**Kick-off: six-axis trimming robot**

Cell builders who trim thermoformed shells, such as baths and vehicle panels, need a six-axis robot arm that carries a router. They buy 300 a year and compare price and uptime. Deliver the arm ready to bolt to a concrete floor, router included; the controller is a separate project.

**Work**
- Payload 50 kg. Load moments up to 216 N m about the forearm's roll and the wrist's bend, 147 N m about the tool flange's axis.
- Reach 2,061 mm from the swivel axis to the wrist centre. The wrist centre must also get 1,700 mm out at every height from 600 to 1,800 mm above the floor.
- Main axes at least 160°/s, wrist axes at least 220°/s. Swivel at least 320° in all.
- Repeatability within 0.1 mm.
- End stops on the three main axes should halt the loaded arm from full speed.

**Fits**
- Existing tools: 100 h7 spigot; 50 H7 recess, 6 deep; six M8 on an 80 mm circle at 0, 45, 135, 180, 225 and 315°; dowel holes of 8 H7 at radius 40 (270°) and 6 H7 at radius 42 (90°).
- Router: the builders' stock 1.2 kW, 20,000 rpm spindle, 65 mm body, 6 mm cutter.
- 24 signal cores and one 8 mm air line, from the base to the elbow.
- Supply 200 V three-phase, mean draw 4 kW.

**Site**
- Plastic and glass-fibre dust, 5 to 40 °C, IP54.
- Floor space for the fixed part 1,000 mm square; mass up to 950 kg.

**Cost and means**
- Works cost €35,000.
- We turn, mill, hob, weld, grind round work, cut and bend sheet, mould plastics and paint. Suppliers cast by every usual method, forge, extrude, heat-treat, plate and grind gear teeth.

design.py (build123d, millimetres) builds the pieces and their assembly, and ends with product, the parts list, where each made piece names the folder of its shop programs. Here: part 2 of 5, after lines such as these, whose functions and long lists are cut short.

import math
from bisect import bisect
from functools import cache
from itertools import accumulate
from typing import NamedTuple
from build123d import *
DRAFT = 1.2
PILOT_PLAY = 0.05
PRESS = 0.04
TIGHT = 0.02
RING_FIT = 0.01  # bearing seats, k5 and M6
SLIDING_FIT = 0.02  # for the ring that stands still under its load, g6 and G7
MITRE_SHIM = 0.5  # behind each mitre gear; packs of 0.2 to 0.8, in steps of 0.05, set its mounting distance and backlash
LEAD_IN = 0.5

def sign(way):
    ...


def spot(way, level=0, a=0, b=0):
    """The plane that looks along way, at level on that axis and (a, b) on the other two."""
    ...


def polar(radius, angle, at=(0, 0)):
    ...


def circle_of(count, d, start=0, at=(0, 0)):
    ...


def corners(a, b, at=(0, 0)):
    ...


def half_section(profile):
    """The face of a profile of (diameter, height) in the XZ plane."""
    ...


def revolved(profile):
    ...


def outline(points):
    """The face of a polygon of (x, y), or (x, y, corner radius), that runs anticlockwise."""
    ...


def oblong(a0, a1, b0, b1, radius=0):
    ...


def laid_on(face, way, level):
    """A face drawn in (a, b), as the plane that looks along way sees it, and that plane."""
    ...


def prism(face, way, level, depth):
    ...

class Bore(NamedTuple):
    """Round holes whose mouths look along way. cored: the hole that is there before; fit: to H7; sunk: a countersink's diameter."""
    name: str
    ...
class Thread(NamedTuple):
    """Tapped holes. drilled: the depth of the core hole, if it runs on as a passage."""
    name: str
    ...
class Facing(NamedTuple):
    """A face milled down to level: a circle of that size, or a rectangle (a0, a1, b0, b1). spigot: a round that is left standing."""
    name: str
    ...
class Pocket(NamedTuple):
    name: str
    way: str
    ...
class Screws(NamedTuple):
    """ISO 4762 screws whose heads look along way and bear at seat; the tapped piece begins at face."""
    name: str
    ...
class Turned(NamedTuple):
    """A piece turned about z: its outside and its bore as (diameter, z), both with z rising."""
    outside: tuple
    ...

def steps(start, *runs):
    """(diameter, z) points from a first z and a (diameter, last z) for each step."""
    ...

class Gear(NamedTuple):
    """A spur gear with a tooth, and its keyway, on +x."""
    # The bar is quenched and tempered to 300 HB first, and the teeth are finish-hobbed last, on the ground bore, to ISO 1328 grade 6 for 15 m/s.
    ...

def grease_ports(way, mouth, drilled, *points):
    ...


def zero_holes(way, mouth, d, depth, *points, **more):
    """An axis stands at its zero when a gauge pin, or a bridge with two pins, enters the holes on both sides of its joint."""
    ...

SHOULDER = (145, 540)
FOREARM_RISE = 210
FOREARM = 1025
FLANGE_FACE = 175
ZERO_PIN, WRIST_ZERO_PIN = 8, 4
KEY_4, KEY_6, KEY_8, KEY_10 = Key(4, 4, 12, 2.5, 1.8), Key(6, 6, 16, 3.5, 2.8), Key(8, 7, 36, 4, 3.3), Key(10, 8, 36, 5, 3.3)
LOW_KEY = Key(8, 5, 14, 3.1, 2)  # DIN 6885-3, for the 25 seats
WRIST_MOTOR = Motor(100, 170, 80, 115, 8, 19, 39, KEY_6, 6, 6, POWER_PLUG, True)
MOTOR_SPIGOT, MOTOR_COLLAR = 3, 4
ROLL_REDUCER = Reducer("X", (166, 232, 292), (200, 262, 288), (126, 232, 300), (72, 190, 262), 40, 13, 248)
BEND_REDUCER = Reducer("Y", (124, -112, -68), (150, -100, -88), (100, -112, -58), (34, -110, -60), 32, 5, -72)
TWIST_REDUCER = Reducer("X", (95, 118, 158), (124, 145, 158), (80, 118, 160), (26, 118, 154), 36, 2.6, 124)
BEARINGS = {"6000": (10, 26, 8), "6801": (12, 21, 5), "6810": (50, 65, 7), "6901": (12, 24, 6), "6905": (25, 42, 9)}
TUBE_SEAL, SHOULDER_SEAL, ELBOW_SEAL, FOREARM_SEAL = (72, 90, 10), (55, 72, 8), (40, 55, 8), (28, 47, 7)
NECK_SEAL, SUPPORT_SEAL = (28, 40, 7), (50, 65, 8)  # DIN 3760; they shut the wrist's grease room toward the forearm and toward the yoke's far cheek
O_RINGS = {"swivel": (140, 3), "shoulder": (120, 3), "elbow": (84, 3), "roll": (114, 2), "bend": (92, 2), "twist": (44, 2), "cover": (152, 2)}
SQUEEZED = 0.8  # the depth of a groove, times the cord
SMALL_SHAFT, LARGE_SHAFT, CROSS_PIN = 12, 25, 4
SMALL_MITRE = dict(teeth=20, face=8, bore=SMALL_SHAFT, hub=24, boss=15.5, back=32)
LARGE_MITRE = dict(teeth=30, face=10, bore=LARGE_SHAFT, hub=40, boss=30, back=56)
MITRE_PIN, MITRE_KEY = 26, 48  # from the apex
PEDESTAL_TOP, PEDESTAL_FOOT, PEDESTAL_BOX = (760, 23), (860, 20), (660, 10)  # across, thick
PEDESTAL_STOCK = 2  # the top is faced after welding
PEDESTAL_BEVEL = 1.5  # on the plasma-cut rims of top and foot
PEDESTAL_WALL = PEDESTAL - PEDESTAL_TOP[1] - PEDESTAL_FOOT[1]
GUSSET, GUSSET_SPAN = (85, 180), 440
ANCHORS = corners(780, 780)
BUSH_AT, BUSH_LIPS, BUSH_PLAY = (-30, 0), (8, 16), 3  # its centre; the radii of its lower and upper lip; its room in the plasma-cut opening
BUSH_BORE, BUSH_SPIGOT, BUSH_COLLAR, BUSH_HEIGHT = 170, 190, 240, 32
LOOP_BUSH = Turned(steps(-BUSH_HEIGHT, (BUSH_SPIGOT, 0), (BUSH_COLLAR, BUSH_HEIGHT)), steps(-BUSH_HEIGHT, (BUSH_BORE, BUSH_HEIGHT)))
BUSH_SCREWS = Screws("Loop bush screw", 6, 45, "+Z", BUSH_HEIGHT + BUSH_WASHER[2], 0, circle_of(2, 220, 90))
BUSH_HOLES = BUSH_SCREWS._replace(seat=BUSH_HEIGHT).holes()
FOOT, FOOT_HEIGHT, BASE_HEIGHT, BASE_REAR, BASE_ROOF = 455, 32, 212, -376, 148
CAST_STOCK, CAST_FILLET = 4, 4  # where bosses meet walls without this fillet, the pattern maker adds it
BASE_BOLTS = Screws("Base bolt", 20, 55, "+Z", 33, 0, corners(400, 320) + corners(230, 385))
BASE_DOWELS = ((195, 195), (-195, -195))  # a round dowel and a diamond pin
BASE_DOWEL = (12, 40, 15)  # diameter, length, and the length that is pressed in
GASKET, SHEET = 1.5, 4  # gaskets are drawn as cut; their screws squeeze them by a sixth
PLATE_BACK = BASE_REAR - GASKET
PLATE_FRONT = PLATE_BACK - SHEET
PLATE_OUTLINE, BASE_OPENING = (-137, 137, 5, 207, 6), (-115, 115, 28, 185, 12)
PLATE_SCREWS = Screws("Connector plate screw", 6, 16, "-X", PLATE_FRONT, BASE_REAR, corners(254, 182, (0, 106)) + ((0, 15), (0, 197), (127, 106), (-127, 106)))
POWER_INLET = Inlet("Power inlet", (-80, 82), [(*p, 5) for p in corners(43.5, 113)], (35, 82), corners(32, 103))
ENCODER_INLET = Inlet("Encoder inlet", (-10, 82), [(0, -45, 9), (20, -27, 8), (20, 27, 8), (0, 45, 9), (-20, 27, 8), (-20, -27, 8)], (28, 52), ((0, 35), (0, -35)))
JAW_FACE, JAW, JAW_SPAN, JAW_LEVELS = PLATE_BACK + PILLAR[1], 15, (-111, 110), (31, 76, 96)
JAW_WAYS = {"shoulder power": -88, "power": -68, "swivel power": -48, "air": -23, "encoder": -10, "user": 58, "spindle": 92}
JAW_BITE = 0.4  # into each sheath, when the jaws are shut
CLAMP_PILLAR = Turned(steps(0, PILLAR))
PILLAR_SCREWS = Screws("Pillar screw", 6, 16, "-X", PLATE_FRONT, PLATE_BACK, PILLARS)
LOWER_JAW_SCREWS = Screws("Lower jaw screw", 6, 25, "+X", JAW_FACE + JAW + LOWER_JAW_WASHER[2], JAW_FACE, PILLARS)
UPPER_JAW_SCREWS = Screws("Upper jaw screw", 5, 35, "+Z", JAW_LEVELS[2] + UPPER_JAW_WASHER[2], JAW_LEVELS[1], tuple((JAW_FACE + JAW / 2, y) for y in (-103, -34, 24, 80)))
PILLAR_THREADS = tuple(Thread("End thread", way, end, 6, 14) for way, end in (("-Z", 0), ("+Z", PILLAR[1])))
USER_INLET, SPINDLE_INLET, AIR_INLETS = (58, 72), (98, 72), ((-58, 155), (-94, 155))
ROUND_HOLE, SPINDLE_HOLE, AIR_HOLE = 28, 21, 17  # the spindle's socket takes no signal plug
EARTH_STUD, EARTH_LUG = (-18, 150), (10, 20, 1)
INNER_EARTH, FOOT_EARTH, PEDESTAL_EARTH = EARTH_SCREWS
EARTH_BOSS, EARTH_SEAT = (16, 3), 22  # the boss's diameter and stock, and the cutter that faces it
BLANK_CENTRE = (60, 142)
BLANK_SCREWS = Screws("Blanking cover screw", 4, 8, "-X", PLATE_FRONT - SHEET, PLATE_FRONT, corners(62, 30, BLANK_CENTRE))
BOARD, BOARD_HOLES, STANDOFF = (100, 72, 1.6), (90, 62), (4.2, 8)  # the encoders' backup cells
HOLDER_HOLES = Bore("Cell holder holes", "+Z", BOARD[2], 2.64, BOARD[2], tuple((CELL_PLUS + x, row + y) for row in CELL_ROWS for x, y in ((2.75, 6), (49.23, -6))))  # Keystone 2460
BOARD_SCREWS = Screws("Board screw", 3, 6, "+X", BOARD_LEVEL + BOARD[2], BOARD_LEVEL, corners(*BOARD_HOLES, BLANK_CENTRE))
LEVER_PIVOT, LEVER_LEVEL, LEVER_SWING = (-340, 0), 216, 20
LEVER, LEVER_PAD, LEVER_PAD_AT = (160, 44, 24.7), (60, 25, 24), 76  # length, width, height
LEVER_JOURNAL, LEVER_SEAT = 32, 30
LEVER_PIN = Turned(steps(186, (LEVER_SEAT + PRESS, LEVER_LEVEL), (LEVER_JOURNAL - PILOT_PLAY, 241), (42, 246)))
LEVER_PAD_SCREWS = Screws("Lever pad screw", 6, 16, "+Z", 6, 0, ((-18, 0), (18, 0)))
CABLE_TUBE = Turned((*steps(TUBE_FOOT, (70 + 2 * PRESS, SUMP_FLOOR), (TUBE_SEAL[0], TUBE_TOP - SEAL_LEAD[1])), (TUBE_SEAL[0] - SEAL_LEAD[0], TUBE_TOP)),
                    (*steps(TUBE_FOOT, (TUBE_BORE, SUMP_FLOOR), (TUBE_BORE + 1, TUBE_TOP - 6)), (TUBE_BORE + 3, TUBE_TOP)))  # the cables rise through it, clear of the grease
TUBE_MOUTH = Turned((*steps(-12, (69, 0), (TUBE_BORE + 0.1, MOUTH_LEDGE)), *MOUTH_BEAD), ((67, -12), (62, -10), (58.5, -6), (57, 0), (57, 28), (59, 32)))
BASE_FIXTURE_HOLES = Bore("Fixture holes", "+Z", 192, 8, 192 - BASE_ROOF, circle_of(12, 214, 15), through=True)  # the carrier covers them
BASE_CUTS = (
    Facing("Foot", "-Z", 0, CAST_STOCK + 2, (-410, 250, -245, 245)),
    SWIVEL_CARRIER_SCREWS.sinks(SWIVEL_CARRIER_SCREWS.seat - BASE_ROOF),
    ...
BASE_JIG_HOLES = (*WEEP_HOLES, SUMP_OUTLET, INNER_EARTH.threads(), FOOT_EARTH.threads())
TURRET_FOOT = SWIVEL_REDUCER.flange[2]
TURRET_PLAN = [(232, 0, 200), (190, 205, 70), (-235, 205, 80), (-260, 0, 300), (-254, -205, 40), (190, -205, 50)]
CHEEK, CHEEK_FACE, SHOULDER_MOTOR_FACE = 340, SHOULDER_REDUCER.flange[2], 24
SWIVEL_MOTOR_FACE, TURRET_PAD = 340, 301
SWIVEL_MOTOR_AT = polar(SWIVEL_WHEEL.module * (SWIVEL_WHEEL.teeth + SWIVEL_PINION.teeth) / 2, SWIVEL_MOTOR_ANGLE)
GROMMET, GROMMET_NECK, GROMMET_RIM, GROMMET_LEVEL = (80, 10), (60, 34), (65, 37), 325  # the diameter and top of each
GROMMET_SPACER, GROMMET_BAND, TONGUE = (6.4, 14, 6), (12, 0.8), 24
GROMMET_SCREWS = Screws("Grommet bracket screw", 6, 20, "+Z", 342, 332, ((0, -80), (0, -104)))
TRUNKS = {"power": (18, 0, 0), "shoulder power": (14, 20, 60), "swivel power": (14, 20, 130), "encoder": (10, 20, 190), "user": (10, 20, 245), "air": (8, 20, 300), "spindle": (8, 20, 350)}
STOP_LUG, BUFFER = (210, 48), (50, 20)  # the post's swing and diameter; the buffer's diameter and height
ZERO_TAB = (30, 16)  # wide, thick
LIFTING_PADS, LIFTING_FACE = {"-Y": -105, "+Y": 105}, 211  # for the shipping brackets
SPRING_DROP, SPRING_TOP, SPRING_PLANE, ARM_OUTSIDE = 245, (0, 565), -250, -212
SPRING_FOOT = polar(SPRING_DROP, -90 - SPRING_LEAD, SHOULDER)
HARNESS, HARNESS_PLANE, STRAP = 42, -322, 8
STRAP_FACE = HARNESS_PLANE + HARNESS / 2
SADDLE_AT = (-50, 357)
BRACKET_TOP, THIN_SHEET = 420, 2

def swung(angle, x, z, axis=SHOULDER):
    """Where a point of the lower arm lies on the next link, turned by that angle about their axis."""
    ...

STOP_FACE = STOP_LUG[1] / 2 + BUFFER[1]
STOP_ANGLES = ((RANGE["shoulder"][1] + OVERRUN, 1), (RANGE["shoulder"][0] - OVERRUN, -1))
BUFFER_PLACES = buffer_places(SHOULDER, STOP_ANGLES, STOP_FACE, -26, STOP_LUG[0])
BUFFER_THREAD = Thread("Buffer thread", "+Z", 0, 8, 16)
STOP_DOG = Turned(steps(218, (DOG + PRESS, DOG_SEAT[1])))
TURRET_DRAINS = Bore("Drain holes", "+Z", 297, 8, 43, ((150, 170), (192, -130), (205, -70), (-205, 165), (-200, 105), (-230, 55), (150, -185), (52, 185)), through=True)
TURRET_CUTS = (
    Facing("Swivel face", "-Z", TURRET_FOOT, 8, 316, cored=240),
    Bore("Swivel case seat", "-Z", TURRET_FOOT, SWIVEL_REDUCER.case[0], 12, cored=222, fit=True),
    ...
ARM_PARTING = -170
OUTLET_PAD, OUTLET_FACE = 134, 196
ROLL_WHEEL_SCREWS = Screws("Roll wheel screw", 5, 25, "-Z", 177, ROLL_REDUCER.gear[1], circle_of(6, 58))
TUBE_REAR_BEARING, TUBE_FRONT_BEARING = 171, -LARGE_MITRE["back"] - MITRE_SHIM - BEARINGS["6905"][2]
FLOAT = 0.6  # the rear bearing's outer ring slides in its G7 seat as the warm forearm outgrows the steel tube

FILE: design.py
ROLL_WHEEL = Gear(2, 52, (171, 193), Turned(steps(171, (108, 193)), steps(TUBE_REAR_BEARING, (42 + SLIDING_FIT, 180 + FLOAT), (36, 190), (72, 193))), cuts=(ROLL_WHEEL_SCREWS.sinks(6), ROLL_WHEEL_SCREWS.holes()))
WHEEL_SPACER = (25.1, 30, 2)
BEND_HUB = (143.2, TUBE_REAR_BEARING - WHEEL_SPACER[2])  # it slides onto its key, between the spacer and the rear thrust washer
BEND_WHEEL = Gear(2, 36, (150, 166), Turned(steps(BEND_HUB[0], (40, 150), (76, 166), (40, BEND_HUB[1])), steps(BEND_HUB[0], (LARGE_SHAFT, BEND_HUB[1]))), LOW_KEY)
TWIST_WHEEL = Gear(2, 36, (124, 140), Turned(steps(124, (76, 140)), steps(124, (SMALL_SHAFT, 140))), KEY_4)
ROLL_PINION, BEND_PINION, TWIST_PINION = (Gear(2, teeth, face, Turned(steps(MOTOR_COLLAR, (32, face[0]), (2 * teeth + 4, face[1])), steps(MOTOR_COLLAR, (WRIST_MOTOR.shaft, face[1]))), KEY_6)
                                          for teeth, face in ((20, (70, 94)), (36, (49, 67)), (36, (23, 41))))
PINION_WASHER, SWIVEL_WASHER, END_WASHER, REAR_THRUST_WASHER = (6.6, 28, 3), (13, 42, 6), (5.3, 20, 1.5), (12.2, 32, 2)
PINION_SCREWS = {axis: Screws(f"{axis.capitalize()} pinion screw", 6, length, "+Z", gear.face[1] + PINION_WASHER[2], WRIST_MOTOR.reach)
                 for axis, gear, length in (("roll", ROLL_PINION, 70), ("bend", BEND_PINION, 45), ("twist", TWIST_PINION, 16))}
END_PLAY, SHIM = 0.1, (12.1, 18, 1)  # DIN 988 shims, 0.1 to 2 in all, are picked to set the twist shaft's end play
TUBE_ENDS = (TWIST_WHEEL.face[1] + SHIM[2] + REAR_THRUST_WASHER[2] + END_PLAY, FOREARM - SMALL_MITRE["back"] - MITRE_SHIM)
TUBE_SHOULDERS = (TUBE_REAR_BEARING + BEARINGS["6905"][2], FOREARM + TUBE_FRONT_BEARING)
TUBE_STOCK, NEEDLE_BEARING, NEEDLE_SEAL = (29, 14), (12, 16, 10), (12, 16, 3)  # the twist shaft runs inside the bend tube, with a seal behind each end's bearing
# The tube is two halves, pressed together over a third bearing. That lifts the twist shaft's whirling speed to 8,300 rpm, and the pair's is 5,700; they run at 4,000
STEADY_BEARING, TUBE_JOINT, TUBE_SPIGOT = (12, 16, 14), 530, (22, 30)
STEADY_SEAT = TUBE_JOINT + TUBE_SPIGOT[1] + 0.5
NEEDLE_SEAT = (NEEDLE_BEARING[1] - TIGHT, NEEDLE_BEARING[2] + NEEDLE_SEAL[2])
MITRE_BEARING = TUBE_ENDS[1] - BEARINGS["6801"][2]  # a ball bearing in the tube's front mouth takes the small mitre's thrust and the shaft's tilt
SEAL_GAP = 1  # between that bearing's inner ring and the seal behind it
FRONT_NEEDLE_SEAL = MITRE_BEARING - SEAL_GAP - NEEDLE_SEAL[2]
TUBE_GEAR_SEAT = LARGE_SHAFT - 0.01  # the gears' thinner seats lead the bearings onto theirs
TUBE_REAR = (*steps(TUBE_ENDS[0], (TUBE_GEAR_SEAT, TUBE_REAR_BEARING - 1), (LARGE_SHAFT + RING_FIT, TUBE_SHOULDERS[0])), (26.5, TUBE_SHOULDERS[0]))
SEAL_TRACK = steps(TUBE_SHOULDERS[0] + 3, (FOREARM_SEAL[0], 320))
NECK_TRACK = steps(TUBE_SHOULDERS[1] - 10, (NECK_SEAL[0], TUBE_SHOULDERS[1]))  # the neck's seal goes onto it back first, ahead of the bearing
TUBE_FRONT = steps(TUBE_SHOULDERS[1], (LARGE_SHAFT + RING_FIT, TUBE_SHOULDERS[1] + BEARINGS["6905"][2]), (TUBE_GEAR_SEAT, TUBE_ENDS[1]))
REAR_BEND_TUBE = Turned((*TUBE_REAR, *SEAL_TRACK, *steps(SEAL_TRACK[1][1], (TUBE_STOCK[0], TUBE_JOINT), (TUBE_SPIGOT[0] + PRESS, TUBE_JOINT + TUBE_SPIGOT[1]))),
                        steps(TUBE_ENDS[0], (NEEDLE_SEAT[0], TUBE_ENDS[0] + NEEDLE_SEAT[1]), (TUBE_STOCK[1], TUBE_JOINT + TUBE_SPIGOT[1])))
BEND_TUBE = Turned((*steps(TUBE_JOINT, (TUBE_STOCK[0], NECK_TRACK[0][1])), *NECK_TRACK, *TUBE_FRONT),
                   steps(TUBE_JOINT, (TUBE_SPIGOT[0], STEADY_SEAT), (NEEDLE_SEAT[0], STEADY_SEAT + STEADY_BEARING[2]), (TUBE_STOCK[1], FRONT_NEEDLE_SEAL), (NEEDLE_SEAT[0], MITRE_BEARING),
                         (BEARINGS["6801"][1] + SLIDING_FIT, TUBE_ENDS[1])))
TUBE_KEYS = (161, FOREARM - MITRE_KEY)
REAR_TUBE_KEYWAY, TUBE_KEYWAY = (LOW_KEY.way("+X", LARGE_SHAFT, z, True) for z in TUBE_KEYS)
TWIST_SHAFT, TWIST_KEY = (TWIST_WHEEL.face[0], FOREARM - 16), 133
TWIST_SHAFT_LEAD = ((11, 0), (11.6, 0.3), (SMALL_SHAFT, 2))  # its rear end enters the tube's two seals by this cone
TWIST_SHAFT_OUTSIDE = Turned((*((d, TWIST_SHAFT[0] + x) for d, x in TWIST_SHAFT_LEAD), (SMALL_SHAFT, MITRE_BEARING), *steps(MITRE_BEARING, (SMALL_SHAFT + RING_FIT, TWIST_SHAFT[1])))).profile()[:-2]
TWIST_END_SCREW = Screws("Twist shaft screw", 5, 12, "-X", TWIST_WHEEL.face[0] - END_WASHER[2], TWIST_SHAFT[0])
TWIST_KEYWAYS = (KEY_4.way("+Y", SMALL_SHAFT, TWIST_KEY),)
TWIST_SHAFT_HOLES = (TWIST_END_SCREW.threads(), Bore("Pin hole", "+Y", 7, CROSS_PIN - TIGHT, 14, ((FOREARM - MITRE_PIN, 0),), fit=True, through=True, lead_in=False))
FOREARM_ROOT, FOREARM_END = 296, 840
FOREARM_SEAL_LEVEL = 308  # a lip seal on the bend tube keeps the gear case's grease out of the forearm
FOREARM_SKIN = [(138, 280), (138, 412), (134, 422), (118, 436), (112, 450), (104, 560), (104, 740), (110, 750), (132, 756), (138, 764), (138, 860)]
FOREARM_ROOM = [(40, 240), (40, 313), (76, 320), (76, 328), (112, 346), (112, 402), (88, 436), (82, 560), (82, 748), (110, 772), (110, 800), (76, 820), (76, 900)]
COLLAR_SEAM = 815
FOREARM_PADS, FOREARM_PAD_TOP = (520, 720), 57  # behind the collar
FOREARM_PAD_THREADS = Thread("Equipment threads", "+Z", FOREARM_PAD_TOP, 8, 16, tuple((x, y) for x in FOREARM_PADS for y in (-27, 27)))
FOREARM_SCREWS = Screws("Forearm screw", 8, 75, "-X", 241, ROLL_REDUCER.carrier[2], circle_of(10, 100, 18))
HEAD_FLANGE = (FOREARM_END - FOREARM, -170)
HEAD_SCREWS = Screws("Wrist head screw", 8, 30, "+X", HEAD_FLANGE[1], HEAD_FLANGE[0], circle_of(12, 118, 15))
HEAD_SPIGOT = 84
FOREARM_CUTS = (
    Facing("Root face", "-X", FOREARM_ROOT, 5, 150, cored=36),
    Bore("Carrier seat", "-X", FOREARM_ROOT, ROLL_REDUCER.carrier[0], 4, cored=38, fit=True),
    Bore("Seal seat", "-X", ROLL_REDUCER.carrier[2], FOREARM_SEAL[1], FOREARM_SEAL_LEVEL - ROLL_REDUCER.carrier[2], cored=38, fit=True),
    FOREARM_SCREWS.threads(),
    Facing("Collar face", "+X", FOREARM_END, 5, 150, cored=70),
    Bore("Wrist head seat", "+X", FOREARM_END, HEAD_SPIGOT, 6, cored=74, fit=True),
    HEAD_SCREWS.threads()._replace(mouth=FOREARM_END),
    *(Facing("Equipment pad", "+Z", FOREARM_PAD_TOP, 3, (x - 25, x + 25, -60, 60)) for x in FOREARM_PADS),
    zero_holes("+Z", FOREARM_SKIN[0][0] / 2, WRIST_ZERO_PIN, 7, (306, 0)),
    FOREARM_PAD_THREADS,
)

# ---------------------------------------------------------------- wrist; its origin is where the three axes meet

HEAD_DRUM, HEAD_RIM, HEAD_SIDES, NECK = 103, 108, (-62, 48), 76
CAST_GAP = 4  # between the head's raw drum and the yoke
WINDOW_CAP, WINDOW_LEVEL, WINDOW_MOUTH = (47, 6), 39, 45.5
BEND_CARRIER_SCREWS = Screws("Bend carrier screw", 6, 60, "-Y", -105, BEND_REDUCER.carrier[2], circle_of(10, 83, 18))
HEAD_PORT = grease_ports("+Z", 37, 16, (-MITRE_KEY, 0))
SUPPORT_BEARING = HEAD_SIDES[1] - SUPPORT_SEAL[2] - BEARINGS["6810"][2]  # it lies in the grease, behind its lip seal
SUPPORT_SHOULDER = (60, SUPPORT_BEARING - 3)  # bore, inner face
HEAD_UNDERCUT = (100, 8)  # the root diameter and width of the cut that the flange's screws bear in
HEAD_CUTS = (
    Facing("Spigot end", "-X", HEAD_FLANGE[0] - 4, 5, 150),
    Facing("Flange face", "-X", HEAD_FLANGE[0], 4, 190, spigot=HEAD_SPIGOT - PILOT_PLAY),
    HEAD_SCREWS._replace(seat=HEAD_FLANGE[1] + 5).holes(from_behind=True),
    Facing("Reducer side", "-Y", HEAD_SIDES[0], 5, 120, cored=60),
    Bore("Carrier seat", "-Y", HEAD_SIDES[0], BEND_REDUCER.carrier[0], 4, cored=62, fit=True),
    Bore("Mitre way", "-Y", -58, 71, 24, cored=62),
    BEND_CARRIER_SCREWS.threads(),
    Facing("Bearing side", "+Y", HEAD_SIDES[1], 5, 120, cored=50),
    Bore("Support bearing seat", "+Y", HEAD_SIDES[1], BEARINGS["6810"][1] - TIGHT, HEAD_SIDES[1] - SUPPORT_BEARING, cored=56, fit=True),
    Bore("Window face", "+X", HEAD_RIM / 2, 62, HEAD_RIM / 2 - WINDOW_MOUTH),
    Bore("Window", "+X", WINDOW_MOUTH, WINDOW_CAP[0], WINDOW_MOUTH - WINDOW_LEVEL, fit=True),
    Bore("Window throat", "+X", WINDOW_LEVEL, 43, WINDOW_LEVEL + 54),
    Bore("Tube bearing seat", "+X", -54, BEARINGS["6905"][1] - TIGHT, -54 - TUBE_FRONT_BEARING, fit=True, lead_in=False),
    Bore("Neck seal seat", "+X", TUBE_FRONT_BEARING, *NECK_SEAL[1:], fit=True, lead_in=False),
    Bore("Grease port seat", "+Z", 48, 15, 11, HEAD_PORT.points),
    HEAD_PORT,
    zero_holes("+Z", HEAD_DRUM / 2, WRIST_ZERO_PIN, 7, (0, 43)),
)
YOKE_RING, YOKE_GAP, SIDE_FACE, SIDE_FLOOR, YOKE_NOSE = 180, (-64, 50), 90, 60, TWIST_REDUCER.flange[1]
CROSS_SHAFTS = (0, 84)
IDLER_X = CROSS_SHAFTS[1] / 2
CARTRIDGE = Turned(steps(32, (50 - SLIDING_FIT, SIDE_FLOOR + MITRE_SHIM), (70, 66)), steps(32, (24 + RING_FIT, 38), (20, 60), (24 + RING_FIT, 66)))  # the outer rings slide in H7
CARTRIDGE_O_RING, CARTRIDGE_GROOVES = (47, 1.5), (SUPPORT_BEARING + BEARINGS["6810"][2] / 2, 55)  # they keep the support bearing's ring from creeping, and seal the cartridge in the yoke
CARTRIDGE_GROOVE = (50 - 2 * SQUEEZED * CARTRIDGE_O_RING[1], 2)  # root diameter, width
CARTRIDGE_BEARINGS = (32, 60)
CARTRIDGE_SCREWS = Screws("Cartridge screw", 4, 14, "+Z", 66, SIDE_FLOOR, circle_of(4, 62, 45))
SIDE_GEAR_PIN, SIDE_GEAR_BOSS = 72, CARTRIDGE_SCREWS.seat + MITRE_SHIM + END_PLAY  # a shim under the boss sets the cross shaft's end play
SIDE_GEAR = Gear(1.5, 28, (76, 86), Turned(steps(SIDE_GEAR_BOSS, (15.5, 68), (24, 76), (45, 86)), steps(SIDE_GEAR_BOSS, (SMALL_SHAFT, 86))),
                 cuts=(Bore("Pin hole", "+X", 13, CROSS_PIN, 26, ((0, SIDE_GEAR_PIN),), fit=True, through=True, lead_in=False),))
IDLER = Gear(1.5, 28, (76, 86), Turned(steps(76, (45, 86)), steps(76, (26 - RING_FIT, 84), (22, 86))))
CROSS_SHAFT = Turned(steps(16, (SMALL_SHAFT + RING_FIT, 86)))
CROSS_SHAFT_HOLES = (Bore("Pin holes", "+X", 7, CROSS_PIN - TIGHT, 14, ((0, MITRE_PIN), (0, SIDE_GEAR_PIN)), fit=True, through=True, lead_in=False),)
BEND_INPUT, BEND_INPUT_KEY = Turned(steps(27, (LARGE_SHAFT - 0.01, LARGE_MITRE["back"] + MITRE_SHIM), (30, 60), (SMALL_SHAFT - 0.01, 109))), 80
BEND_INPUT_SCREW = Screws("Bend input screw", 5, 12, "+Z", 110 + END_WASHER[2], 109)
BEND_INPUT_CUTS = (LOW_KEY.way("+X", LARGE_SHAFT, MITRE_KEY, True), KEY_4.way("+X", SMALL_SHAFT, BEND_INPUT_KEY, True), BEND_INPUT_SCREW.threads())
TWIST_COLLAR = TWIST_REDUCER.gear[1] - CROSS_SHAFTS[1] - MITRE_SHIM
TWIST_INPUT, TWIST_INPUT_KEY = Turned(steps(16, (SMALL_SHAFT - 0.01, SMALL_MITRE["back"]), (16, TWIST_COLLAR), (SMALL_SHAFT - 0.01, 69))), 44
TWIST_INPUT_SCREW = Screws("Twist input screw", 5, 12, "+Z", 70 + END_WASHER[2], 69)
TWIST_INPUT_CUTS = (KEY_4.way("+X", SMALL_SHAFT, TWIST_INPUT_KEY, True), CROSS_SHAFT_HOLES[0]._replace(points=((0, MITRE_PIN),)), TWIST_INPUT_SCREW.threads())
BEND_CASE_SCREWS = Screws("Bend case screw", 6, 25, "-Y", *BEND_REDUCER.flange[1:], circle_of(8, 138))
ROUND_COVER = Turned(((YOKE_RING, 88), (YOKE_RING, 104), (172, 110), (146, 114), (122, 128)), steps(88, (156.2, 88 + SQUEEZED * O_RINGS["cover"][1]), (152, 108), (128, 114), (100, 118), (0, 128)))
ROUND_COVER_SCREWS = Screws("Round cover screw", 5, 25, "+Z", 102, 88, circle_of(8, 166, 22.5))
COVER_PORT = Thread("Grease port", "+Z", 128, 10, 10, ((38, 16),), through=True, fine=1)
ROUND_COVER_CUTS = (ROUND_COVER_SCREWS.sinks(12), ROUND_COVER_SCREWS.holes(), COVER_PORT)
SIDE_CASE = [(-51, -50, 48), (135, -57, 42), (135, 57, 42), (-51, 50, 48)]  # on the far side of the wrist
SIDE_COVER, SIDE_GASKET = 10, 0.5
SIDE_LID = SIDE_FACE + SIDE_GASKET
SIDE_ROOM = oblong(-36.5, CROSS_SHAFTS[1] + 36.5, -36.5, 36.5, 36.5)
IDLER_PIN_SEAT = Bore("Idler pin seat", "-Y", SIDE_LID, 8, 4.5, ((IDLER_X, 0),), fit=True)
IDLER_PIN = Turned(steps(51, (10 + 0.03, SIDE_FLOOR), (13, 76), (10 - RING_FIT, 84), (IDLER_PIN_SEAT.d - 0.02, 94.5)))  # the side cover holds its outer end
IDLER_SPACER = (8.2, 13, 6)
SIDE_COVER_SCREWS = Screws("Side cover screw", 4, 14, "+Y", SIDE_LID + 5, SIDE_FACE, ((-43, 0), (-10, 43), (42, 45), (100, 45), (127.5, 0), (100, -45), (42, -45), (-10, -43)))
SIDE_PORT = Thread("Grease port", "+Y", SIDE_LID + SIDE_COVER, 10, SIDE_COVER, ((21, 24), (63, -24)), through=True, fine=1)
TWIST_PORT = grease_ports("-Y", -76, 58, (101, 0))  # its outlet is the vent in the tool flange
YOKE_ZERO_HOLES = tuple(zero_holes("+Z", top, WRIST_ZERO_PIN, 8, at, past_reamer=0.1) for top, at in ((53, (0, 56)), (64, (138, 0))))
SIDE_COVER_CUTS = (SIDE_COVER_SCREWS.sinks(5), SIDE_COVER_SCREWS.holes(), SIDE_PORT)
TWIST_CASE_SCREWS = Screws("Twist case screw", 5, 25, "+X", TWIST_REDUCER.flange[2], YOKE_NOSE, circle_of(8, 112, 22.5))
YOKE_CUTS = (
    Facing("Ring face", "-Y", BEND_REDUCER.flange[2], 5, 240, cored=110),
    Bore("Bend case seat", "-Y", BEND_REDUCER.flange[2], BEND_REDUCER.case[0], 24.5, cored=110, fit=True),
    Bore("Rim relief", "-Y", -63.5, HEAD_RIM + 2 * CAST_GAP, 17.5, cored=100),
    Bore("Grease port seat", "-Y", BEND_REDUCER.flange[2], 15, TWIST_PORT.mouth - BEND_REDUCER.flange[2], TWIST_PORT.points),
    TWIST_PORT,
    BEND_CASE_SCREWS.threads(),
    ROUND_COVER_SCREWS.threads()._replace(way="-Y", mouth=-ROUND_COVER_SCREWS.face),
    Facing("Side case face", "+Y", SIDE_FACE, 5, (-70, 155, -70, 70)),
    Pocket("Side case", "+Y", SIDE_FACE, SIDE_FACE - SIDE_FLOOR, (SIDE_ROOM,)),
    Bore("Cartridge seat", "+Y", SIDE_FLOOR, 50, 10, fit=True, through=True),
    Bore("Cartridge seat", "+Y", SIDE_FLOOR, 50, 29, ((CROSS_SHAFTS[1], 0),), fit=True),
    Bore("Mitre room", "+Y", 31, 46, 55, ((CROSS_SHAFTS[1], 0),)),
    Bore("Idler pin hole", "+Y", SIDE_FLOOR, 10, 10, ((IDLER_X, 0),), fit=True, through=True),
    Thread("Cartridge threads", "+Y", SIDE_FLOOR, 4, 11, tuple((x + a, b) for x in CROSS_SHAFTS for a, b in CARTRIDGE_SCREWS.points)),
    SIDE_COVER_SCREWS.threads(),
    Facing("Nose face", "+X", YOKE_NOSE, 5, 140),
    Bore("Twist case seat", "+X", YOKE_NOSE, TWIST_REDUCER.case[0], 28, cored=34, fit=True),
    Bore("Mitre way", "+X", 117, 45, 33),
    TWIST_CASE_SCREWS.threads(),
)

# ---------------------------------------------------------------- tool flange and router head; z is the distance from the wrist centre

FLANGE_SCREWS = Screws("Flange screw", 6, 20, "+Z", 168, TWIST_REDUCER.carrier[2], circle_of(8, 65, 22.5))
TOOL_FLANGE = Turned(steps(156, (TWIST_REDUCER.hollow - PILOT_PLAY, 160), (100 - 0.02, FLANGE_FACE)), steps(156, (24, 164), (0, FLANGE_FACE)))
TOOL_SCREWS = Screws("Tool screw", 8, 22, "+Z", 185, FLANGE_FACE, tuple(polar(40, a) for a in (0, 45, 135, 180, 225, 315)))
TOOL_DOWEL = Bore("Dowel hole", "+Z", FLANGE_FACE, 8, 15, ((0, -40),), fit=True, through=True)
FLANGE_RECESS = Bore("Recess", "+Z", FLANGE_FACE, 50, 6, fit=True)
FLANGE_VENT = Thread("Vent", "+Z", FLANGE_FACE - FLANGE_RECESS.depth, 6, 5, through=True)
TOOL_FLANGE_CUTS = (FLANGE_RECESS, FLANGE_SCREWS.sinks(7), FLANGE_SCREWS.holes(), TOOL_SCREWS.threads(through=15), FLANGE_VENT, TOOL_DOWEL,
                    Bore("Second dowel hole", "+Z", FLANGE_FACE, 6, 10, ((0, 42),), fit=True))  # it is the twist's zero hole too
TOOL_FACE, POST_TUBE, POST_ENDS = 194, (54, 44), (204, 374)

POST_FLANGE_SCREWS = Screws("Post flange screw", 8, 30, "+Z", 208, TOOL_FACE, tuple(polar(56, a) for a in (30, 150, 210, 330)))
TOOL_PLATE = Turned(steps(170, (FLANGE_RECESS.d - PILOT_PLAY, FLANGE_FACE), (128, TOOL_FACE), (POST_TUBE[1] - PILOT_PLAY, 198)), steps(170, (30, 198)))
TOOL_PLATE_CUTS = (TOOL_SCREWS.sinks(TOOL_FACE - TOOL_SCREWS.seat), TOOL_SCREWS.holes(), POST_FLANGE_SCREWS.threads(through=TOOL_FACE - FLANGE_FACE),
                   TOOL_DOWEL._replace(mouth=TOOL_FACE, d=TOOL_DOWEL.d - TIGHT, depth=TOOL_FACE - FLANGE_FACE))
CLAMP_BLOCK = (-40, 40, -45, 85, 382, 470)
POST_SCREWS = Screws("Post screw", 8, 22, "-Z", 370, CLAMP_BLOCK[4], circle_of(4, 80, 45))
CLAMP_DOWELS = Bore("Dowel holes", "+Z", CLAMP_BLOCK[4], 6, POST_SCREWS.grip, ((33, -14), (-33, 14)), fit=True, through=True)
WELD_STOCK = 1  # the post's ends are faced, bored and drilled after welding
POST_FLANGE = Turned(steps(TOOL_FACE - WELD_STOCK, (128, POST_FLANGE_SCREWS.seat)),
                     steps(TOOL_FACE - WELD_STOCK, (POST_TUBE[1] - 2 * WELD_STOCK, POST_ENDS[0]), (POST_TUBE[0] + 0.3, POST_FLANGE_SCREWS.seat)))
POST_FLANGE_CUTS = (
    Facing("Joint face", "-Z", TOOL_FACE, WELD_STOCK, 140, cored=40),
    Bore("Pilot", "-Z", TOOL_FACE, POST_TUBE[1], 5, cored=40, fit=True),
    POST_FLANGE_SCREWS.holes(from_behind=True),
    Bore("Driver holes", "-Z", TOOL_FACE, 14, POST_FLANGE_SCREWS.grip, POST_SCREWS.points, through=True),
    TOOL_DOWEL._replace(way="-Z", mouth=TOOL_FACE, depth=POST_FLANGE_SCREWS.grip),
)
POST_FOOT = Turned(steps(POST_SCREWS.seat, (98, CLAMP_BLOCK[4] + WELD_STOCK)), steps(POST_SCREWS.seat, (POST_TUBE[0] + 0.3, POST_ENDS[1]), (POST_TUBE[1], CLAMP_BLOCK[4] + WELD_STOCK)))
POST_FOOT_CUTS = (Facing("Joint face", "+Z", CLAMP_BLOCK[4], WELD_STOCK, 120, cored=40), POST_SCREWS.holes(from_behind=True), CLAMP_DOWELS)
SPINDLE, SPINDLE_LEVEL, SPINDLE_REAR, CLAMP_SLIT = 65, 422, 128, 3
CLAMP_SCREWS = Screws("Clamp screw", 6, 40, "-X", -26, CLAMP_SLIT / 2, ((-25, 462), (20, 462), (65, 462)))  # they draw the slit shut
CLAMP_CUTS = (
    Bore("Spindle seat", "+Y", CLAMP_BLOCK[3], SPINDLE, 65, ((0, SPINDLE_LEVEL),), fit=True, through=True),
    Bore("Spindle seat", "-Y", CLAMP_BLOCK[2], SPINDLE, 65, ((0, SPINDLE_LEVEL),), fit=True, through=True),
    *(Facing("Flank step", way, sign(way) * (CLAMP_BLOCK[1] - 2), 2, (CLAMP_BLOCK[2] - 54, CLAMP_BLOCK[3] + 54, 444, 496)) for way in ("-X", "+X")),
    POST_SCREWS.threads(),
    CLAMP_DOWELS._replace(way="-Z", d=CLAMP_DOWELS.d - TIGHT, depth=10, through=False),
    CLAMP_SCREWS.sinks(14),
    CLAMP_SCREWS.holes()._replace(through=False),
    CLAMP_SCREWS.threads(),
)
HOSE = 20
HOSE_GUIDE = (26, 34, 38, 28)  # bore, waist, rims and length of the ring in which the hose slides at the forearm's strap
HOSE_OFFSET, HOSE_BAND_LEVELS = (HARNESS + HOSE) / 2 + 1, (345, 420, 495)

# Bent strips: the axis that their width lies along, its middle, the width, the thickness, and the corners of the centre line.
MOTOR_GUARD = ("X", 0, 186, SHEET, ((SHOULDER_MOTOR_FACE + SHEET / 2, 135), (SHOULDER_MOTOR_FACE + SHEET / 2, 100), (228, 100)))
HARNESS_BRACKET = ("X", SADDLE_AT[0], 54, STRAP, ((-176, TURRET_PAD + STRAP / 2), (STRAP_FACE + STRAP / 2, TURRET_PAD + STRAP / 2), (STRAP_FACE + STRAP / 2, BRACKET_TOP)))
TONGUE_PLANE, TONGUE_FOOT = -(GROMMET_NECK[0] + SHEET) / 2, GROMMET_SCREWS.seat - SHEET / 2
GROMMET_BRACKET = ("X", 0, TONGUE, SHEET, ((-115, TONGUE_FOOT), (TONGUE_PLANE, TONGUE_FOOT), (TONGUE_PLANE, GROMMET_LEVEL + GROMMET_NECK[1])))
HARNESS_COVER = ("X", SADDLE_AT[0] - 45, 150, THIN_SHEET, ((STRAP_FACE + STRAP + 3, BRACKET_TOP + THIN_SHEET / 2), (-348, BRACKET_TOP + THIN_SHEET / 2), (-348, 296)))
OUTLET_BRACKET = ("Z", FOREARM_RISE, 120, SHEET, ((150, OUTLET_PAD + SHEET / 2), (OUTLET_FACE - SHEET / 2, OUTLET_PAD + SHEET / 2), (OUTLET_FACE - SHEET / 2, 196)))


# ---------------------------------------------------------------- ways of building

def turn(profile, axis="Z", at=(0, 0), mode=Mode.ADD):
    plane = spot("+" + axis, 0, *at)
    revolve(plane * half_section(profile), Axis(plane.origin, plane.z_dir), mode=mode)


def rod(profile, axis="Z", at=(0, 0), mode=Mode.ADD):
    turn([(0, profile[0][1]), *profile, (0, profile[-1][1])], axis, at, mode)


def ring(d, start, end, bore=0, axis="Z", at=(0, 0), mode=Mode.ADD):
    turn([(bore, start), (d, start), (d, end), (bore, end)], axis, at, mode)


def machine(*cuts):
    for cut in cuts:
        add(cut.cutters(), mode=Mode.SUBTRACT)


def machine_at(places, cut):
    add([place * cutter for place in places for cutter in cut.cutters()], mode=Mode.SUBTRACT)


def drawn(face, way, depth, edge=0, parting=0):
    """A face drawn from the parting along way with the pattern's draft; its far edge is rounded."""
    face, plane = laid_on(face, way, parting)
    with BuildPart() as part:
        extrude(face, depth)
        draft([side for side in part.faces() if abs(side.normal_at().Z) < 0.5], Plane.XY, DRAFT)
        if edge:
            fillet(part.faces().sort_by(Axis.Z)[-1].edges(), edge)
    return plane * part.part.solid()


def drawn_both(face, axis, depth, edge=0):
    return drawn(face, "+" + axis, depth, edge) + drawn(face, "-" + axis, depth, edge)


def disc(d, at=(0, 0)):
    return Pos(*at) * Face(Wire.make_circle(d / 2))


def inside_corners(solid):
    """The edges at which two faces meet in a sharp hollow."""
    sides = {}
    for face in solid.faces():
        for edge in face.edges():
            sides.setdefault(edge, []).append(face)
    normals = {edge: [face.normal_at(edge @ 0.5) for face in faces] for edge, faces in sides.items() if len(faces) == 2}
    return [edge for edge, (a, b) in normals.items() if a.dot(b) < 0.99 and solid.is_inside(edge @ 0.5 + (a - b).normalized() * 0.1)]


def blended(d, at, points, radius):
    """A disc and a polygon as one face, rounded where their edges cross."""
    face = (disc(d, at) + outline(points)).face()
    crossings = [v for v in face.vertices() if abs((Vector(v) - Vector(at)).length - d / 2) < 1e-4 and outline(points).outer_wire().distance_to(v) < 1e-4]
    return face.fillet_2d(radius, crossings)


def arm_section(z, half, outer, inner, fullness, slope):
    """A full oval across the lower arm whose halves lean in from the parting."""
    edges = []
    for high in (inner - ARM_PARTING, outer - ARM_PARTING):
        lean = min(slope * abs(high), 0.6 * half)
        turns = [k * math.pi / 400 for k in range(401)]
        rise = [abs(math.sin(t)) ** (2 / fullness) if 0 < k < 400 else 0 for k, t in enumerate(turns)]
        fine = [Vector((half - lean * r) * math.copysign(abs(math.cos(t)) ** (2 / fullness), math.cos(t)), ARM_PARTING + high * r, z) for t, r in zip(turns, rise)]
        run = [0, *accumulate((b - a).length for a, b in zip(fine, fine[1:]))]
        spots = [(bisect(run, s := run[-1] * k / 12) - 1, s) for k in range(1, 12)]
        points = [fine[0], *(fine[i] + (fine[i + 1] - fine[i]) * ((s - run[i]) / (run[i + 1] - run[i])) for i, s in spots), fine[-1]]
        ways = [Vector(-lean, way * high, 0).normalized() * (run[-1] / 12) for way in (1, -1)]
        edges.append(Edge.make_spline(points, ways, parameters=list(range(13)), scale=False))
    return Wire(edges)


def arm_loft(rows, start, end):
    """A smooth solid through the rows, with a barrel of that radius at each end."""
    def barrel(row, depth):
        z, half, outer, inner, fullness = row
        return [(z + depth * (1 - math.sqrt(1 - f * f)), half * f, *(ARM_PARTING + (y - ARM_PARTING) * (1 - (1 - f) ** 4 * 1.3) for y in (outer, inner)), fullness)
                for f in (0.12, 0.2, 0.3, 0.4, 0.5, 0.6, 0.7, 0.8, 0.87, 0.93, 0.97, 0.99, 1)]

    rows = barrel(rows[0], start) + rows[1:-1] + barrel(rows[-1], -end)[::-1]
    gaps = [math.hypot(b[0] - a[0], max(abs(v - u) for u, v in zip(a[1:4], b[1:4]))) for a, b in zip(rows, rows[1:])]
    rates = [[(v - u) / h for u, v in zip(a, b)] for a, b, h in zip(rows, rows[1:], gaps)]
    slopes = [rates[0], *([2 * p * q / (p + q) if p * q > 0 else 0 for p, q in zip(a, b)] for a, b in zip(rates, rates[1:])), rates[-1]]
    run, even, count = [0, *accumulate(gaps)], [], round(sum(gaps) / 30)
    for i in range(count + 1):
        k = min(bisect(run, i * run[-1] / count), len(gaps)) - 1
        t, h = (i * run[-1] / count - run[k]) / gaps[k], gaps[k]
        even.append([(1 + 2 * t) * (1 - t) ** 2 * a + t * (1 - t) ** 2 * h * p + t * t * (3 - 2 * t) * b + t * t * (t - 1) * h * q
                     for a, b, p, q in zip(rows[k], rows[k + 1], slopes[k], slopes[k + 1])])
    steep = [min(math.hypot(1, (b[1] - a[1]) / (b[0] - a[0])), 4) for a, b in zip([even[0], *even], [*even[1:], even[-1]])]
    return Solid.make_loft([arm_section(*row, math.tan(math.radians(2 * DRAFT)) * s) for row, s in zip(even, steep)])


def tooth_flank(module, teeth):
    """(radius, half angle) at the root and at the start, middle and tip of a 20 degree involute."""
    pitch, pressure = module * teeth / 2, math.radians(20)
    base, root, tip = pitch * math.cos(pressure), pitch - 1.25 * module, pitch + module
    involute = lambda angle: math.tan(angle) - angle
    half = lambda r: math.degrees((math.pi / 2 - BACKLASH) / teeth + involute(pressure) - involute(math.acos(min(base / r, 1))))
    start = max(base, root + 0.25 * module)
    return [(r, half(r)) for r in (root, start, (start + tip) / 2, tip)]


BACKLASH = 0.05  # times the module


def toothed(module, teeth):
    edges, flank = [], tooth_flank(module, teeth)
    for k in range(teeth):
        left, right = ([polar(r, k * 360 / teeth + side * half) for r, half in flank] for side in (-1, 1))
        edges += [Edge.make_line(*left[:2]), Edge.make_three_point_arc(*left[1:]), Edge.make_line(left[3], right[3]), Edge.make_three_point_arc(*right[:0:-1]),
                  Edge.make_line(right[1], right[0]), Edge.make_line(right[0], polar(flank[0][0], (k + 1) * 360 / teeth - flank[0][1]))]
    return Face(Wire(edges))


def meshing(angle, direction, teeth, mate_teeth):
    """The turn of a gear that lies in that direction from one that is turned by angle."""
    return direction + 180 + 180 / mate_teeth - (angle - direction) * teeth / mate_teeth


def hub_keyway(key, shaft, start, end, plane=Plane.XY):
    extrude(plane * Pos(0, 0, start) * oblong(0, shaft / 2 + key.in_hub, -key.w / 2, key.w / 2), end - start, mode=Mode.SUBTRACT)


def turned_piece(blank, cuts=()):
    with BuildPart() as part:
        turn(blank.profile())
        machine(*cuts)
    return part.part


def spur_gear(gear):
    start, end = gear.face
    with BuildPart() as part:
        turn(gear.blank.profile())
        extrude(Pos(0, 0, start) * (disc(gear.module * (gear.teeth + 4)) - toothed(gear.module, gear.teeth)), end - start, dir=(0, 0, 1), mode=Mode.SUBTRACT)
        if gear.key:
            hub_keyway(gear.key, gear.shaft, gear.blank.bore[0][1], gear.blank.bore[-1][1])
        machine(*gear.cuts)
    return part.part


def plate(face, way, level, thickness, *cuts):
    face, plane = laid_on(face, way, level)
    with BuildPart() as part:
        extrude(plane * face, thickness)
        machine(*cuts)
    return part.part


def bevelled_plate(face, way, level, thickness, bevel, *cuts):
    face, plane = laid_on(face, way, level)
    with BuildPart() as part:
        extrude(plane * face, thickness)
        chamfer(part.faces().filter_by(plane).edges(), bevel)
        machine(*cuts)
    return part.part


def bent_strip(strip, *cuts):
    """A strip bent with an inside radius of 1.2 thicknesses."""
    axis, middle, width, thickness, line = strip
    points = [Vector(p) for p in line]
    runs = [(b - a).normalized() for a, b in zip(points, points[1:])]
    sides = []
    for side in (1, -1):
        edge = []
        for p, u, v in zip(points, [runs[0], *runs], [*runs, runs[-1]]):
            corner = p + Vector(0, 0, side).cross(u + v) * (thickness / 2 / (1 + u.dot(v)))
            bend = side * u.cross(v).Z
            edge.append((corner.X, corner.Y, 0 if abs(bend) < 1e-9 else BEND_RADIUS * thickness + thickness * (bend < 0)))
        sides += edge[::side]
    return plate(outline(sides), "+" + axis, middle - width / 2, width, *cuts)


BEND_RADIUS = 1.2  # times the thickness


# ---------------------------------------------------------------- pedestal

PEDESTAL_DRAINS = Bore("Drain holes", "+Z", PEDESTAL_STOCK, 8, PEDESTAL_STOCK + PEDESTAL_TOP[1], circle_of(8, 290), through=True, sunk=30)  # sunk screws hold the top by them for facing
FOOT_FIXTURE_HOLES = Bore("Fixture holes", "+Z", PEDESTAL_FOOT[1], 8, PEDESTAL_FOOT[1], corners(590, 590), through=True)  # inside the box
PEDESTAL_HOLES = (BASE_BOLTS.threads(through=PEDESTAL_TOP[1]), Bore("Dowel holes", "+Z", 0, BASE_DOWEL[0] - TIGHT, PEDESTAL_TOP[1], BASE_DOWELS, fit=True, through=True), PEDESTAL_EARTH.threads(),
                  BUSH_SCREWS.threads()._replace(points=tuple((BUSH_AT[0] + x, BUSH_AT[1] + y) for x, y in BUSH_SCREWS.points)))
LOOP_OPENING = Bore("Loop opening", "+Z", 0, BUSH_SPIGOT + BUSH_PLAY, PEDESTAL_TOP[1], (BUSH_AT,), through=True)


def square(across, radius):
    return oblong(-across / 2, across / 2, -across / 2, across / 2, radius)


TOP_OUTLINE, FOOT_OUTLINE = square(PEDESTAL_TOP[0], 8), square(PEDESTAL_FOOT[0], 30)


def make_pedestal_top():
    return bevelled_plate(TOP_OUTLINE, "-Z", 0, PEDESTAL_TOP[1], PEDESTAL_BEVEL, *PEDESTAL_HOLES, PEDESTAL_DRAINS, LOOP_OPENING)


def make_loop_bush():
    with BuildPart() as part:
        turn([*LOOP_BUSH.outside, *LOOP_BUSH.bore[::-1]])
        chamfer([face.outer_wire().edge() for face in part.faces().filter_by(Plane.XY)], LEAD_IN)
        for end, lip in zip((0, -1), BUSH_LIPS):
            fillet(part.faces().sort_by(Axis.Z)[end].inner_wires()[0].edges(), lip)
        machine(BUSH_HOLES)
    return part.part


def make_pedestal_foot():
    thickness = PEDESTAL_FOOT[1]
    return bevelled_plate(FOOT_OUTLINE, "+Z", 0, thickness, PEDESTAL_BEVEL, Pocket("Opening", "+Z", thickness, thickness, (square(560, 40),)),
                          Bore("Anchor holes", "+Z", thickness, 30, thickness, ANCHORS), FOOT_FIXTURE_HOLES)


def make_pedestal_wall():
    across, thickness = PEDESTAL_BOX
    return plate(oblong(-across / 2, across / 2 - thickness, 0, PEDESTAL_WALL), "+Y", -across / 2, thickness)


def make_pedestal_gusset():
    wide, high = GUSSET
    return plate(outline([(12, 0), (wide, 0), (wide, 15), (15, high), (0, high), (0, 12)]), "+X", -PEDESTAL_BOX[1] / 2, PEDESTAL_BOX[1])


# ---------------------------------------------------------------- base

def earth_boss(screw):
    d, stock = EARTH_BOSS
    return spot(screw.way, screw.face, *screw.points[0]) * revolved([(0, -9), (d + 2, -9), (d, stock), (0, stock)])


@cache
def base_blank():
    half = FOOT / 2
    quarter = [(212, 103, 15), (half, 123, 12), (half, half, 55), (93, half, 12), (76, 212, 15)]
    foot = [(i * x, k * y, r) for i, k in ((1, 1), (-1, 1), (-1, -1), (1, -1)) for x, y, r in quarter[::i * k]]
    near, far = (polar(LEVER[1] / 2 + LEVER_PAD[1], LEVER_SWING + 90, polar(LEVER_PAD_AT + end, LEVER_SWING, LEVER_PIVOT)) for end in (-38, 38))
    lug = [(-368, near[1], 8), (*near, 8), (*far, 6), (far[0], 118, 8), (-368, 118, 8)]
    with BuildPart() as part:
        rod([(386, 0), (362, 182), (357, 186), (356, 209), (350, BASE_HEIGHT)])
        add([drawn(Rot(0, 0, angle) * oblong(-226, 226, -15, 15, 14), "+Z", 172, 8) for angle in (45, -45)])
        add(drawn(outline(foot), "+Z", FOOT_HEIGHT + CAST_STOCK, 3, -CAST_STOCK))
        add(drawn(oblong(BASE_REAR - 9, -218, -144, 144, 14), "+Z", BASE_HEIGHT + CAST_STOCK, 6, -CAST_STOCK))
        add(drawn(oblong(-260, -100, -136, 136, 14), "+Z", 172, 8, -CAST_STOCK))
        add([drawn(outline([(x, side * y, r) for x, y, r in lug]), "+Z", 36, 4, 208) for side in (-1, 1)])
        rod([(50, 208), (49, LEVER_LEVEL + CAST_STOCK)], at=LEVER_PIVOT)
        fillet(inside_corners(part.part), CAST_FILLET)
        add(earth_boss(FOOT_EARTH))
    return part.part


@cache
def base_room():
    with BuildPart() as part:
        rod([(338, -CAST_STOCK), (320, BASE_ROOF - 14), (292, BASE_ROOF), (62, BASE_ROOF), (62, 192), (264, 192), (268, BASE_HEIGHT)])
        add(prism(oblong(*BASE_OPENING), "-X", -238, 160))
        add(prism(oblong(-100, 100, BASE_OPENING[2], 132, 12), "-X", -100, 140))
        add(earth_boss(INNER_EARTH), mode=Mode.SUBTRACT)
        add(drawn(oblong(BASE_REAR - 60, BASE_REAR + 10, -155, 155), "+Z", BASE_HEIGHT + 20, parting=-CAST_STOCK) & prism(oblong(-500, BASE_REAR - CAST_STOCK, -200, 200), "+Z", -10, 300))
    return part.part


def casting(blank, room, cuts):
    with BuildPart() as part:
        add(blank)
        add(room, mode=Mode.SUBTRACT)
        machine(*cuts)
    return part.part


def make_base():
    return casting(base_blank(), base_room(), (*BASE_CUTS, *BASE_JIG_HOLES, BASE_FIXTURE_HOLES))


def make_cable_tube():
    return turned_piece(CABLE_TUBE)


def make_tube_mouth():
    return turned_piece(TUBE_MOUTH)


def inlet_window(inlet, play=0):
    wide, high = inlet.window
    return outline([(*p, 3) for p in corners(wide - 2 * play, high - 2 * play, inlet.at)])


PLATE_THREADS = tuple(screws.threads(through=SHEET) for screws in (POWER_INLET.screws, ENCODER_INLET.screws, BLANK_SCREWS))
CLINCH_HOLES = (Bore("Standoff holes", "-X", PLATE_FRONT, STANDOFF[0], SHEET, BOARD_SCREWS.points, through=True), Bore("Earth stud hole", "-X", PLATE_FRONT, 5, SHEET, (EARTH_STUD,), through=True))


def make_connector_plate():
    windows = (inlet_window(POWER_INLET), inlet_window(ENCODER_INLET), Pos(*BLANK_CENTRE) * oblong(-23, 23, -14, 14, 3))
    return plate(oblong(*PLATE_OUTLINE), "-X", PLATE_BACK, SHEET, PLATE_SCREWS.holes(), PILLAR_SCREWS.holes(), Pocket("Windows", "-X", PLATE_FRONT, SHEET, windows),
                 Bore("User inlet", "-X", PLATE_FRONT, ROUND_HOLE, SHEET, (USER_INLET,)), Bore("Spindle inlet", "-X", PLATE_FRONT, SPINDLE_HOLE, SHEET, (SPINDLE_INLET,)),
                 Bore("Air inlets", "-X", PLATE_FRONT, AIR_HOLE, SHEET, AIR_INLETS), *CLINCH_HOLES, *PLATE_THREADS)


def make_connector_gasket():
    return plate(oblong(*PLATE_OUTLINE), "-X", BASE_REAR, GASKET, PLATE_SCREWS.holes(), Pocket("Opening", "-X", PLATE_BACK, GASKET, (oblong(*BASE_OPENING),)))


def make_blanking_cover():
    return plate(Pos(*BLANK_CENTRE) * oblong(-38, 38, -22, 22, 4), "-X", PLATE_FRONT, SHEET, BLANK_SCREWS.holes())


def make_clamp_pillar():
    return turned_piece(CLAMP_PILLAR, PILLAR_THREADS)


def jaw(back_level, *cuts):
    (left, right), split = JAW_SPAN, JAW_LEVELS[1]
    centre = split + math.copysign(JAW_BITE, split - back_level)
    ways = [Bore("Cable way", "-X", JAW_FACE, TRUNKS[name][0], JAW, ((y, centre),)) for name, y in JAW_WAYS.items()]
    return plate(outline([(left, back_level, 7), (right, back_level, 7), (right, split), (left, split)]), "+X", JAW_FACE, JAW, *ways, *cuts)


def make_lower_jaw():
    return jaw(JAW_LEVELS[0], LOWER_JAW_SCREWS.holes(), UPPER_JAW_SCREWS.threads())


def make_upper_jaw():
    return jaw(JAW_LEVELS[2], UPPER_JAW_SCREWS.holes())


def make_backup_board():
    wide, high, thickness = BOARD
    return plate(oblong(-wide / 2, wide / 2, -high / 2, high / 2), "+Z", 0, thickness, Bore("Screw holes", "+Z", thickness, 3.2, thickness, corners(*BOARD_HOLES)), HOLDER_HOLES)


LEVER_OUTLINE = oblong(-LEVER[1] / 2, LEVER[0], -LEVER[1] / 2, LEVER[1] / 2, 21)
LEVER_CUTS = (Bore("Pivot", "+Z", LEVER[2], LEVER_JOURNAL, LEVER[2], fit=True, through=True),)
LEVER_FLANKS = [spot(way, sign(way) * LEVER[1] / 2, LEVER_PAD_AT, LEVER[2] / 2).location for way in ("+Y", "-Y")]


def make_stop_lever():
    with BuildPart() as part:
        add(plate(LEVER_OUTLINE, "+Z", 0, LEVER[2], *LEVER_CUTS))
        machine_at(LEVER_FLANKS, LEVER_PAD_SCREWS.threads())
    return part.part


def make_lever_pin():
    return turned_piece(LEVER_PIN)


# ---------------------------------------------------------------- turret

@cache
def turret_blank():
    (front, _), (rear, _) = STOP_ANGLES
    foot = [(48, 275), (205, 275), (*swung(front, STOP_FACE + 35, 242), 8), (*swung(front, STOP_FACE, 242), 6), swung(front, STOP_FACE, 100),
            swung(rear, -STOP_FACE, 100), (*swung(rear, -STOP_FACE, 242), 6), (*swung(rear, -STOP_FACE - 30, 242), 12), (48, 402, 30)]
    cheek = blended(CHEEK, SHOULDER, foot, 6)
    with BuildPart() as table:
        add(drawn_both(oblong(-300, 300, TURRET_FOOT - 5, 296), "Y", 210))
        add(drawn(oblong(-290, -18, 270, TURRET_PAD + 7), "-Y", 210))
        add(prism(outline(TURRET_PLAN), "+Z", 200, 200), mode=Mode.INTERSECT)
    with BuildPart() as drum:
        rod([(340, 280), (340, 294), (328, 298), (324, 306), (324, 345)])
        rod([(66, ARM_OUTSIDE - 3), (75, -20)], "Y", SPRING_FOOT)
        add(drawn_both(oblong(-200, 200, 250, 336), "Y", 220), mode=Mode.INTERSECT)
    with BuildPart() as ribs:
        add([drawn(oblong(x - 12, x + 12, 275, 440), "+Y", 190) for x in (82, 190)])
        add(prism(outline([(0, 275), (150, 275), (150, 300), (20, 436), (0, 436)]), "+X", 0, 300), mode=Mode.INTERSECT)
    with BuildPart() as part:
        add([table.part, drum.part, ribs.part, drawn(cheek, "-Y", 3 - CHEEK_FACE), drawn(cheek, "+Y", 18, 4)])
        rod([(296, 10), (280, SHOULDER_MOTOR_FACE + 3)], "Y", SHOULDER)
        add(drawn(Pos(*SHOULDER) * oblong(-ZERO_TAB[0] / 2, ZERO_TAB[0] / 2, 150, STOP_LUG[0] + 10, 10), "+Y", ZERO_TAB[1]))
        add([drawn(oblong(x - 20, x + 20, 262, 328, 6), way, LIFTING_FACE - 100, parting=sign(way) * 100) for way, x in LIFTING_PADS.items()])
        add(drawn(oblong(SWIVEL_MOTOR_AT[0] - 97, SWIVEL_MOTOR_AT[0] + 97, 272, SWIVEL_MOTOR_FACE + 8, 8), "+Y", 217))
        rod([(272, CHEEK_FACE - 4), (266, 0)], "Y", SHOULDER, Mode.SUBTRACT)
    return part.part


@cache
def turret_room():
    with BuildPart() as part:
        rod([(228, 215), (228, 304), (216, 310), (72, 310), (72, 385)])
        rod([(150, 296), (166, 302), (166, 316), (150, 322)], at=(SWIVEL_MOTOR_AT[0], SWIVEL_MOTOR_AT[1] - 3))
        add(prism(outline([(70, 299, 8), (190, 299, 12), (235, 340, 12), (205, 368, 12), (70, 368, 12)]), "+Y", -34, 33))
    return part.part


def make_turret():
    with BuildPart() as part:
        add(casting(turret_blank(), turret_room(), (TURRET_DRAINS, *TURRET_CUTS)))
        machine_at(BUFFER_PLACES, BUFFER_THREAD)
    return part.part


def make_stop_dog():
    return turned_piece(STOP_DOG)
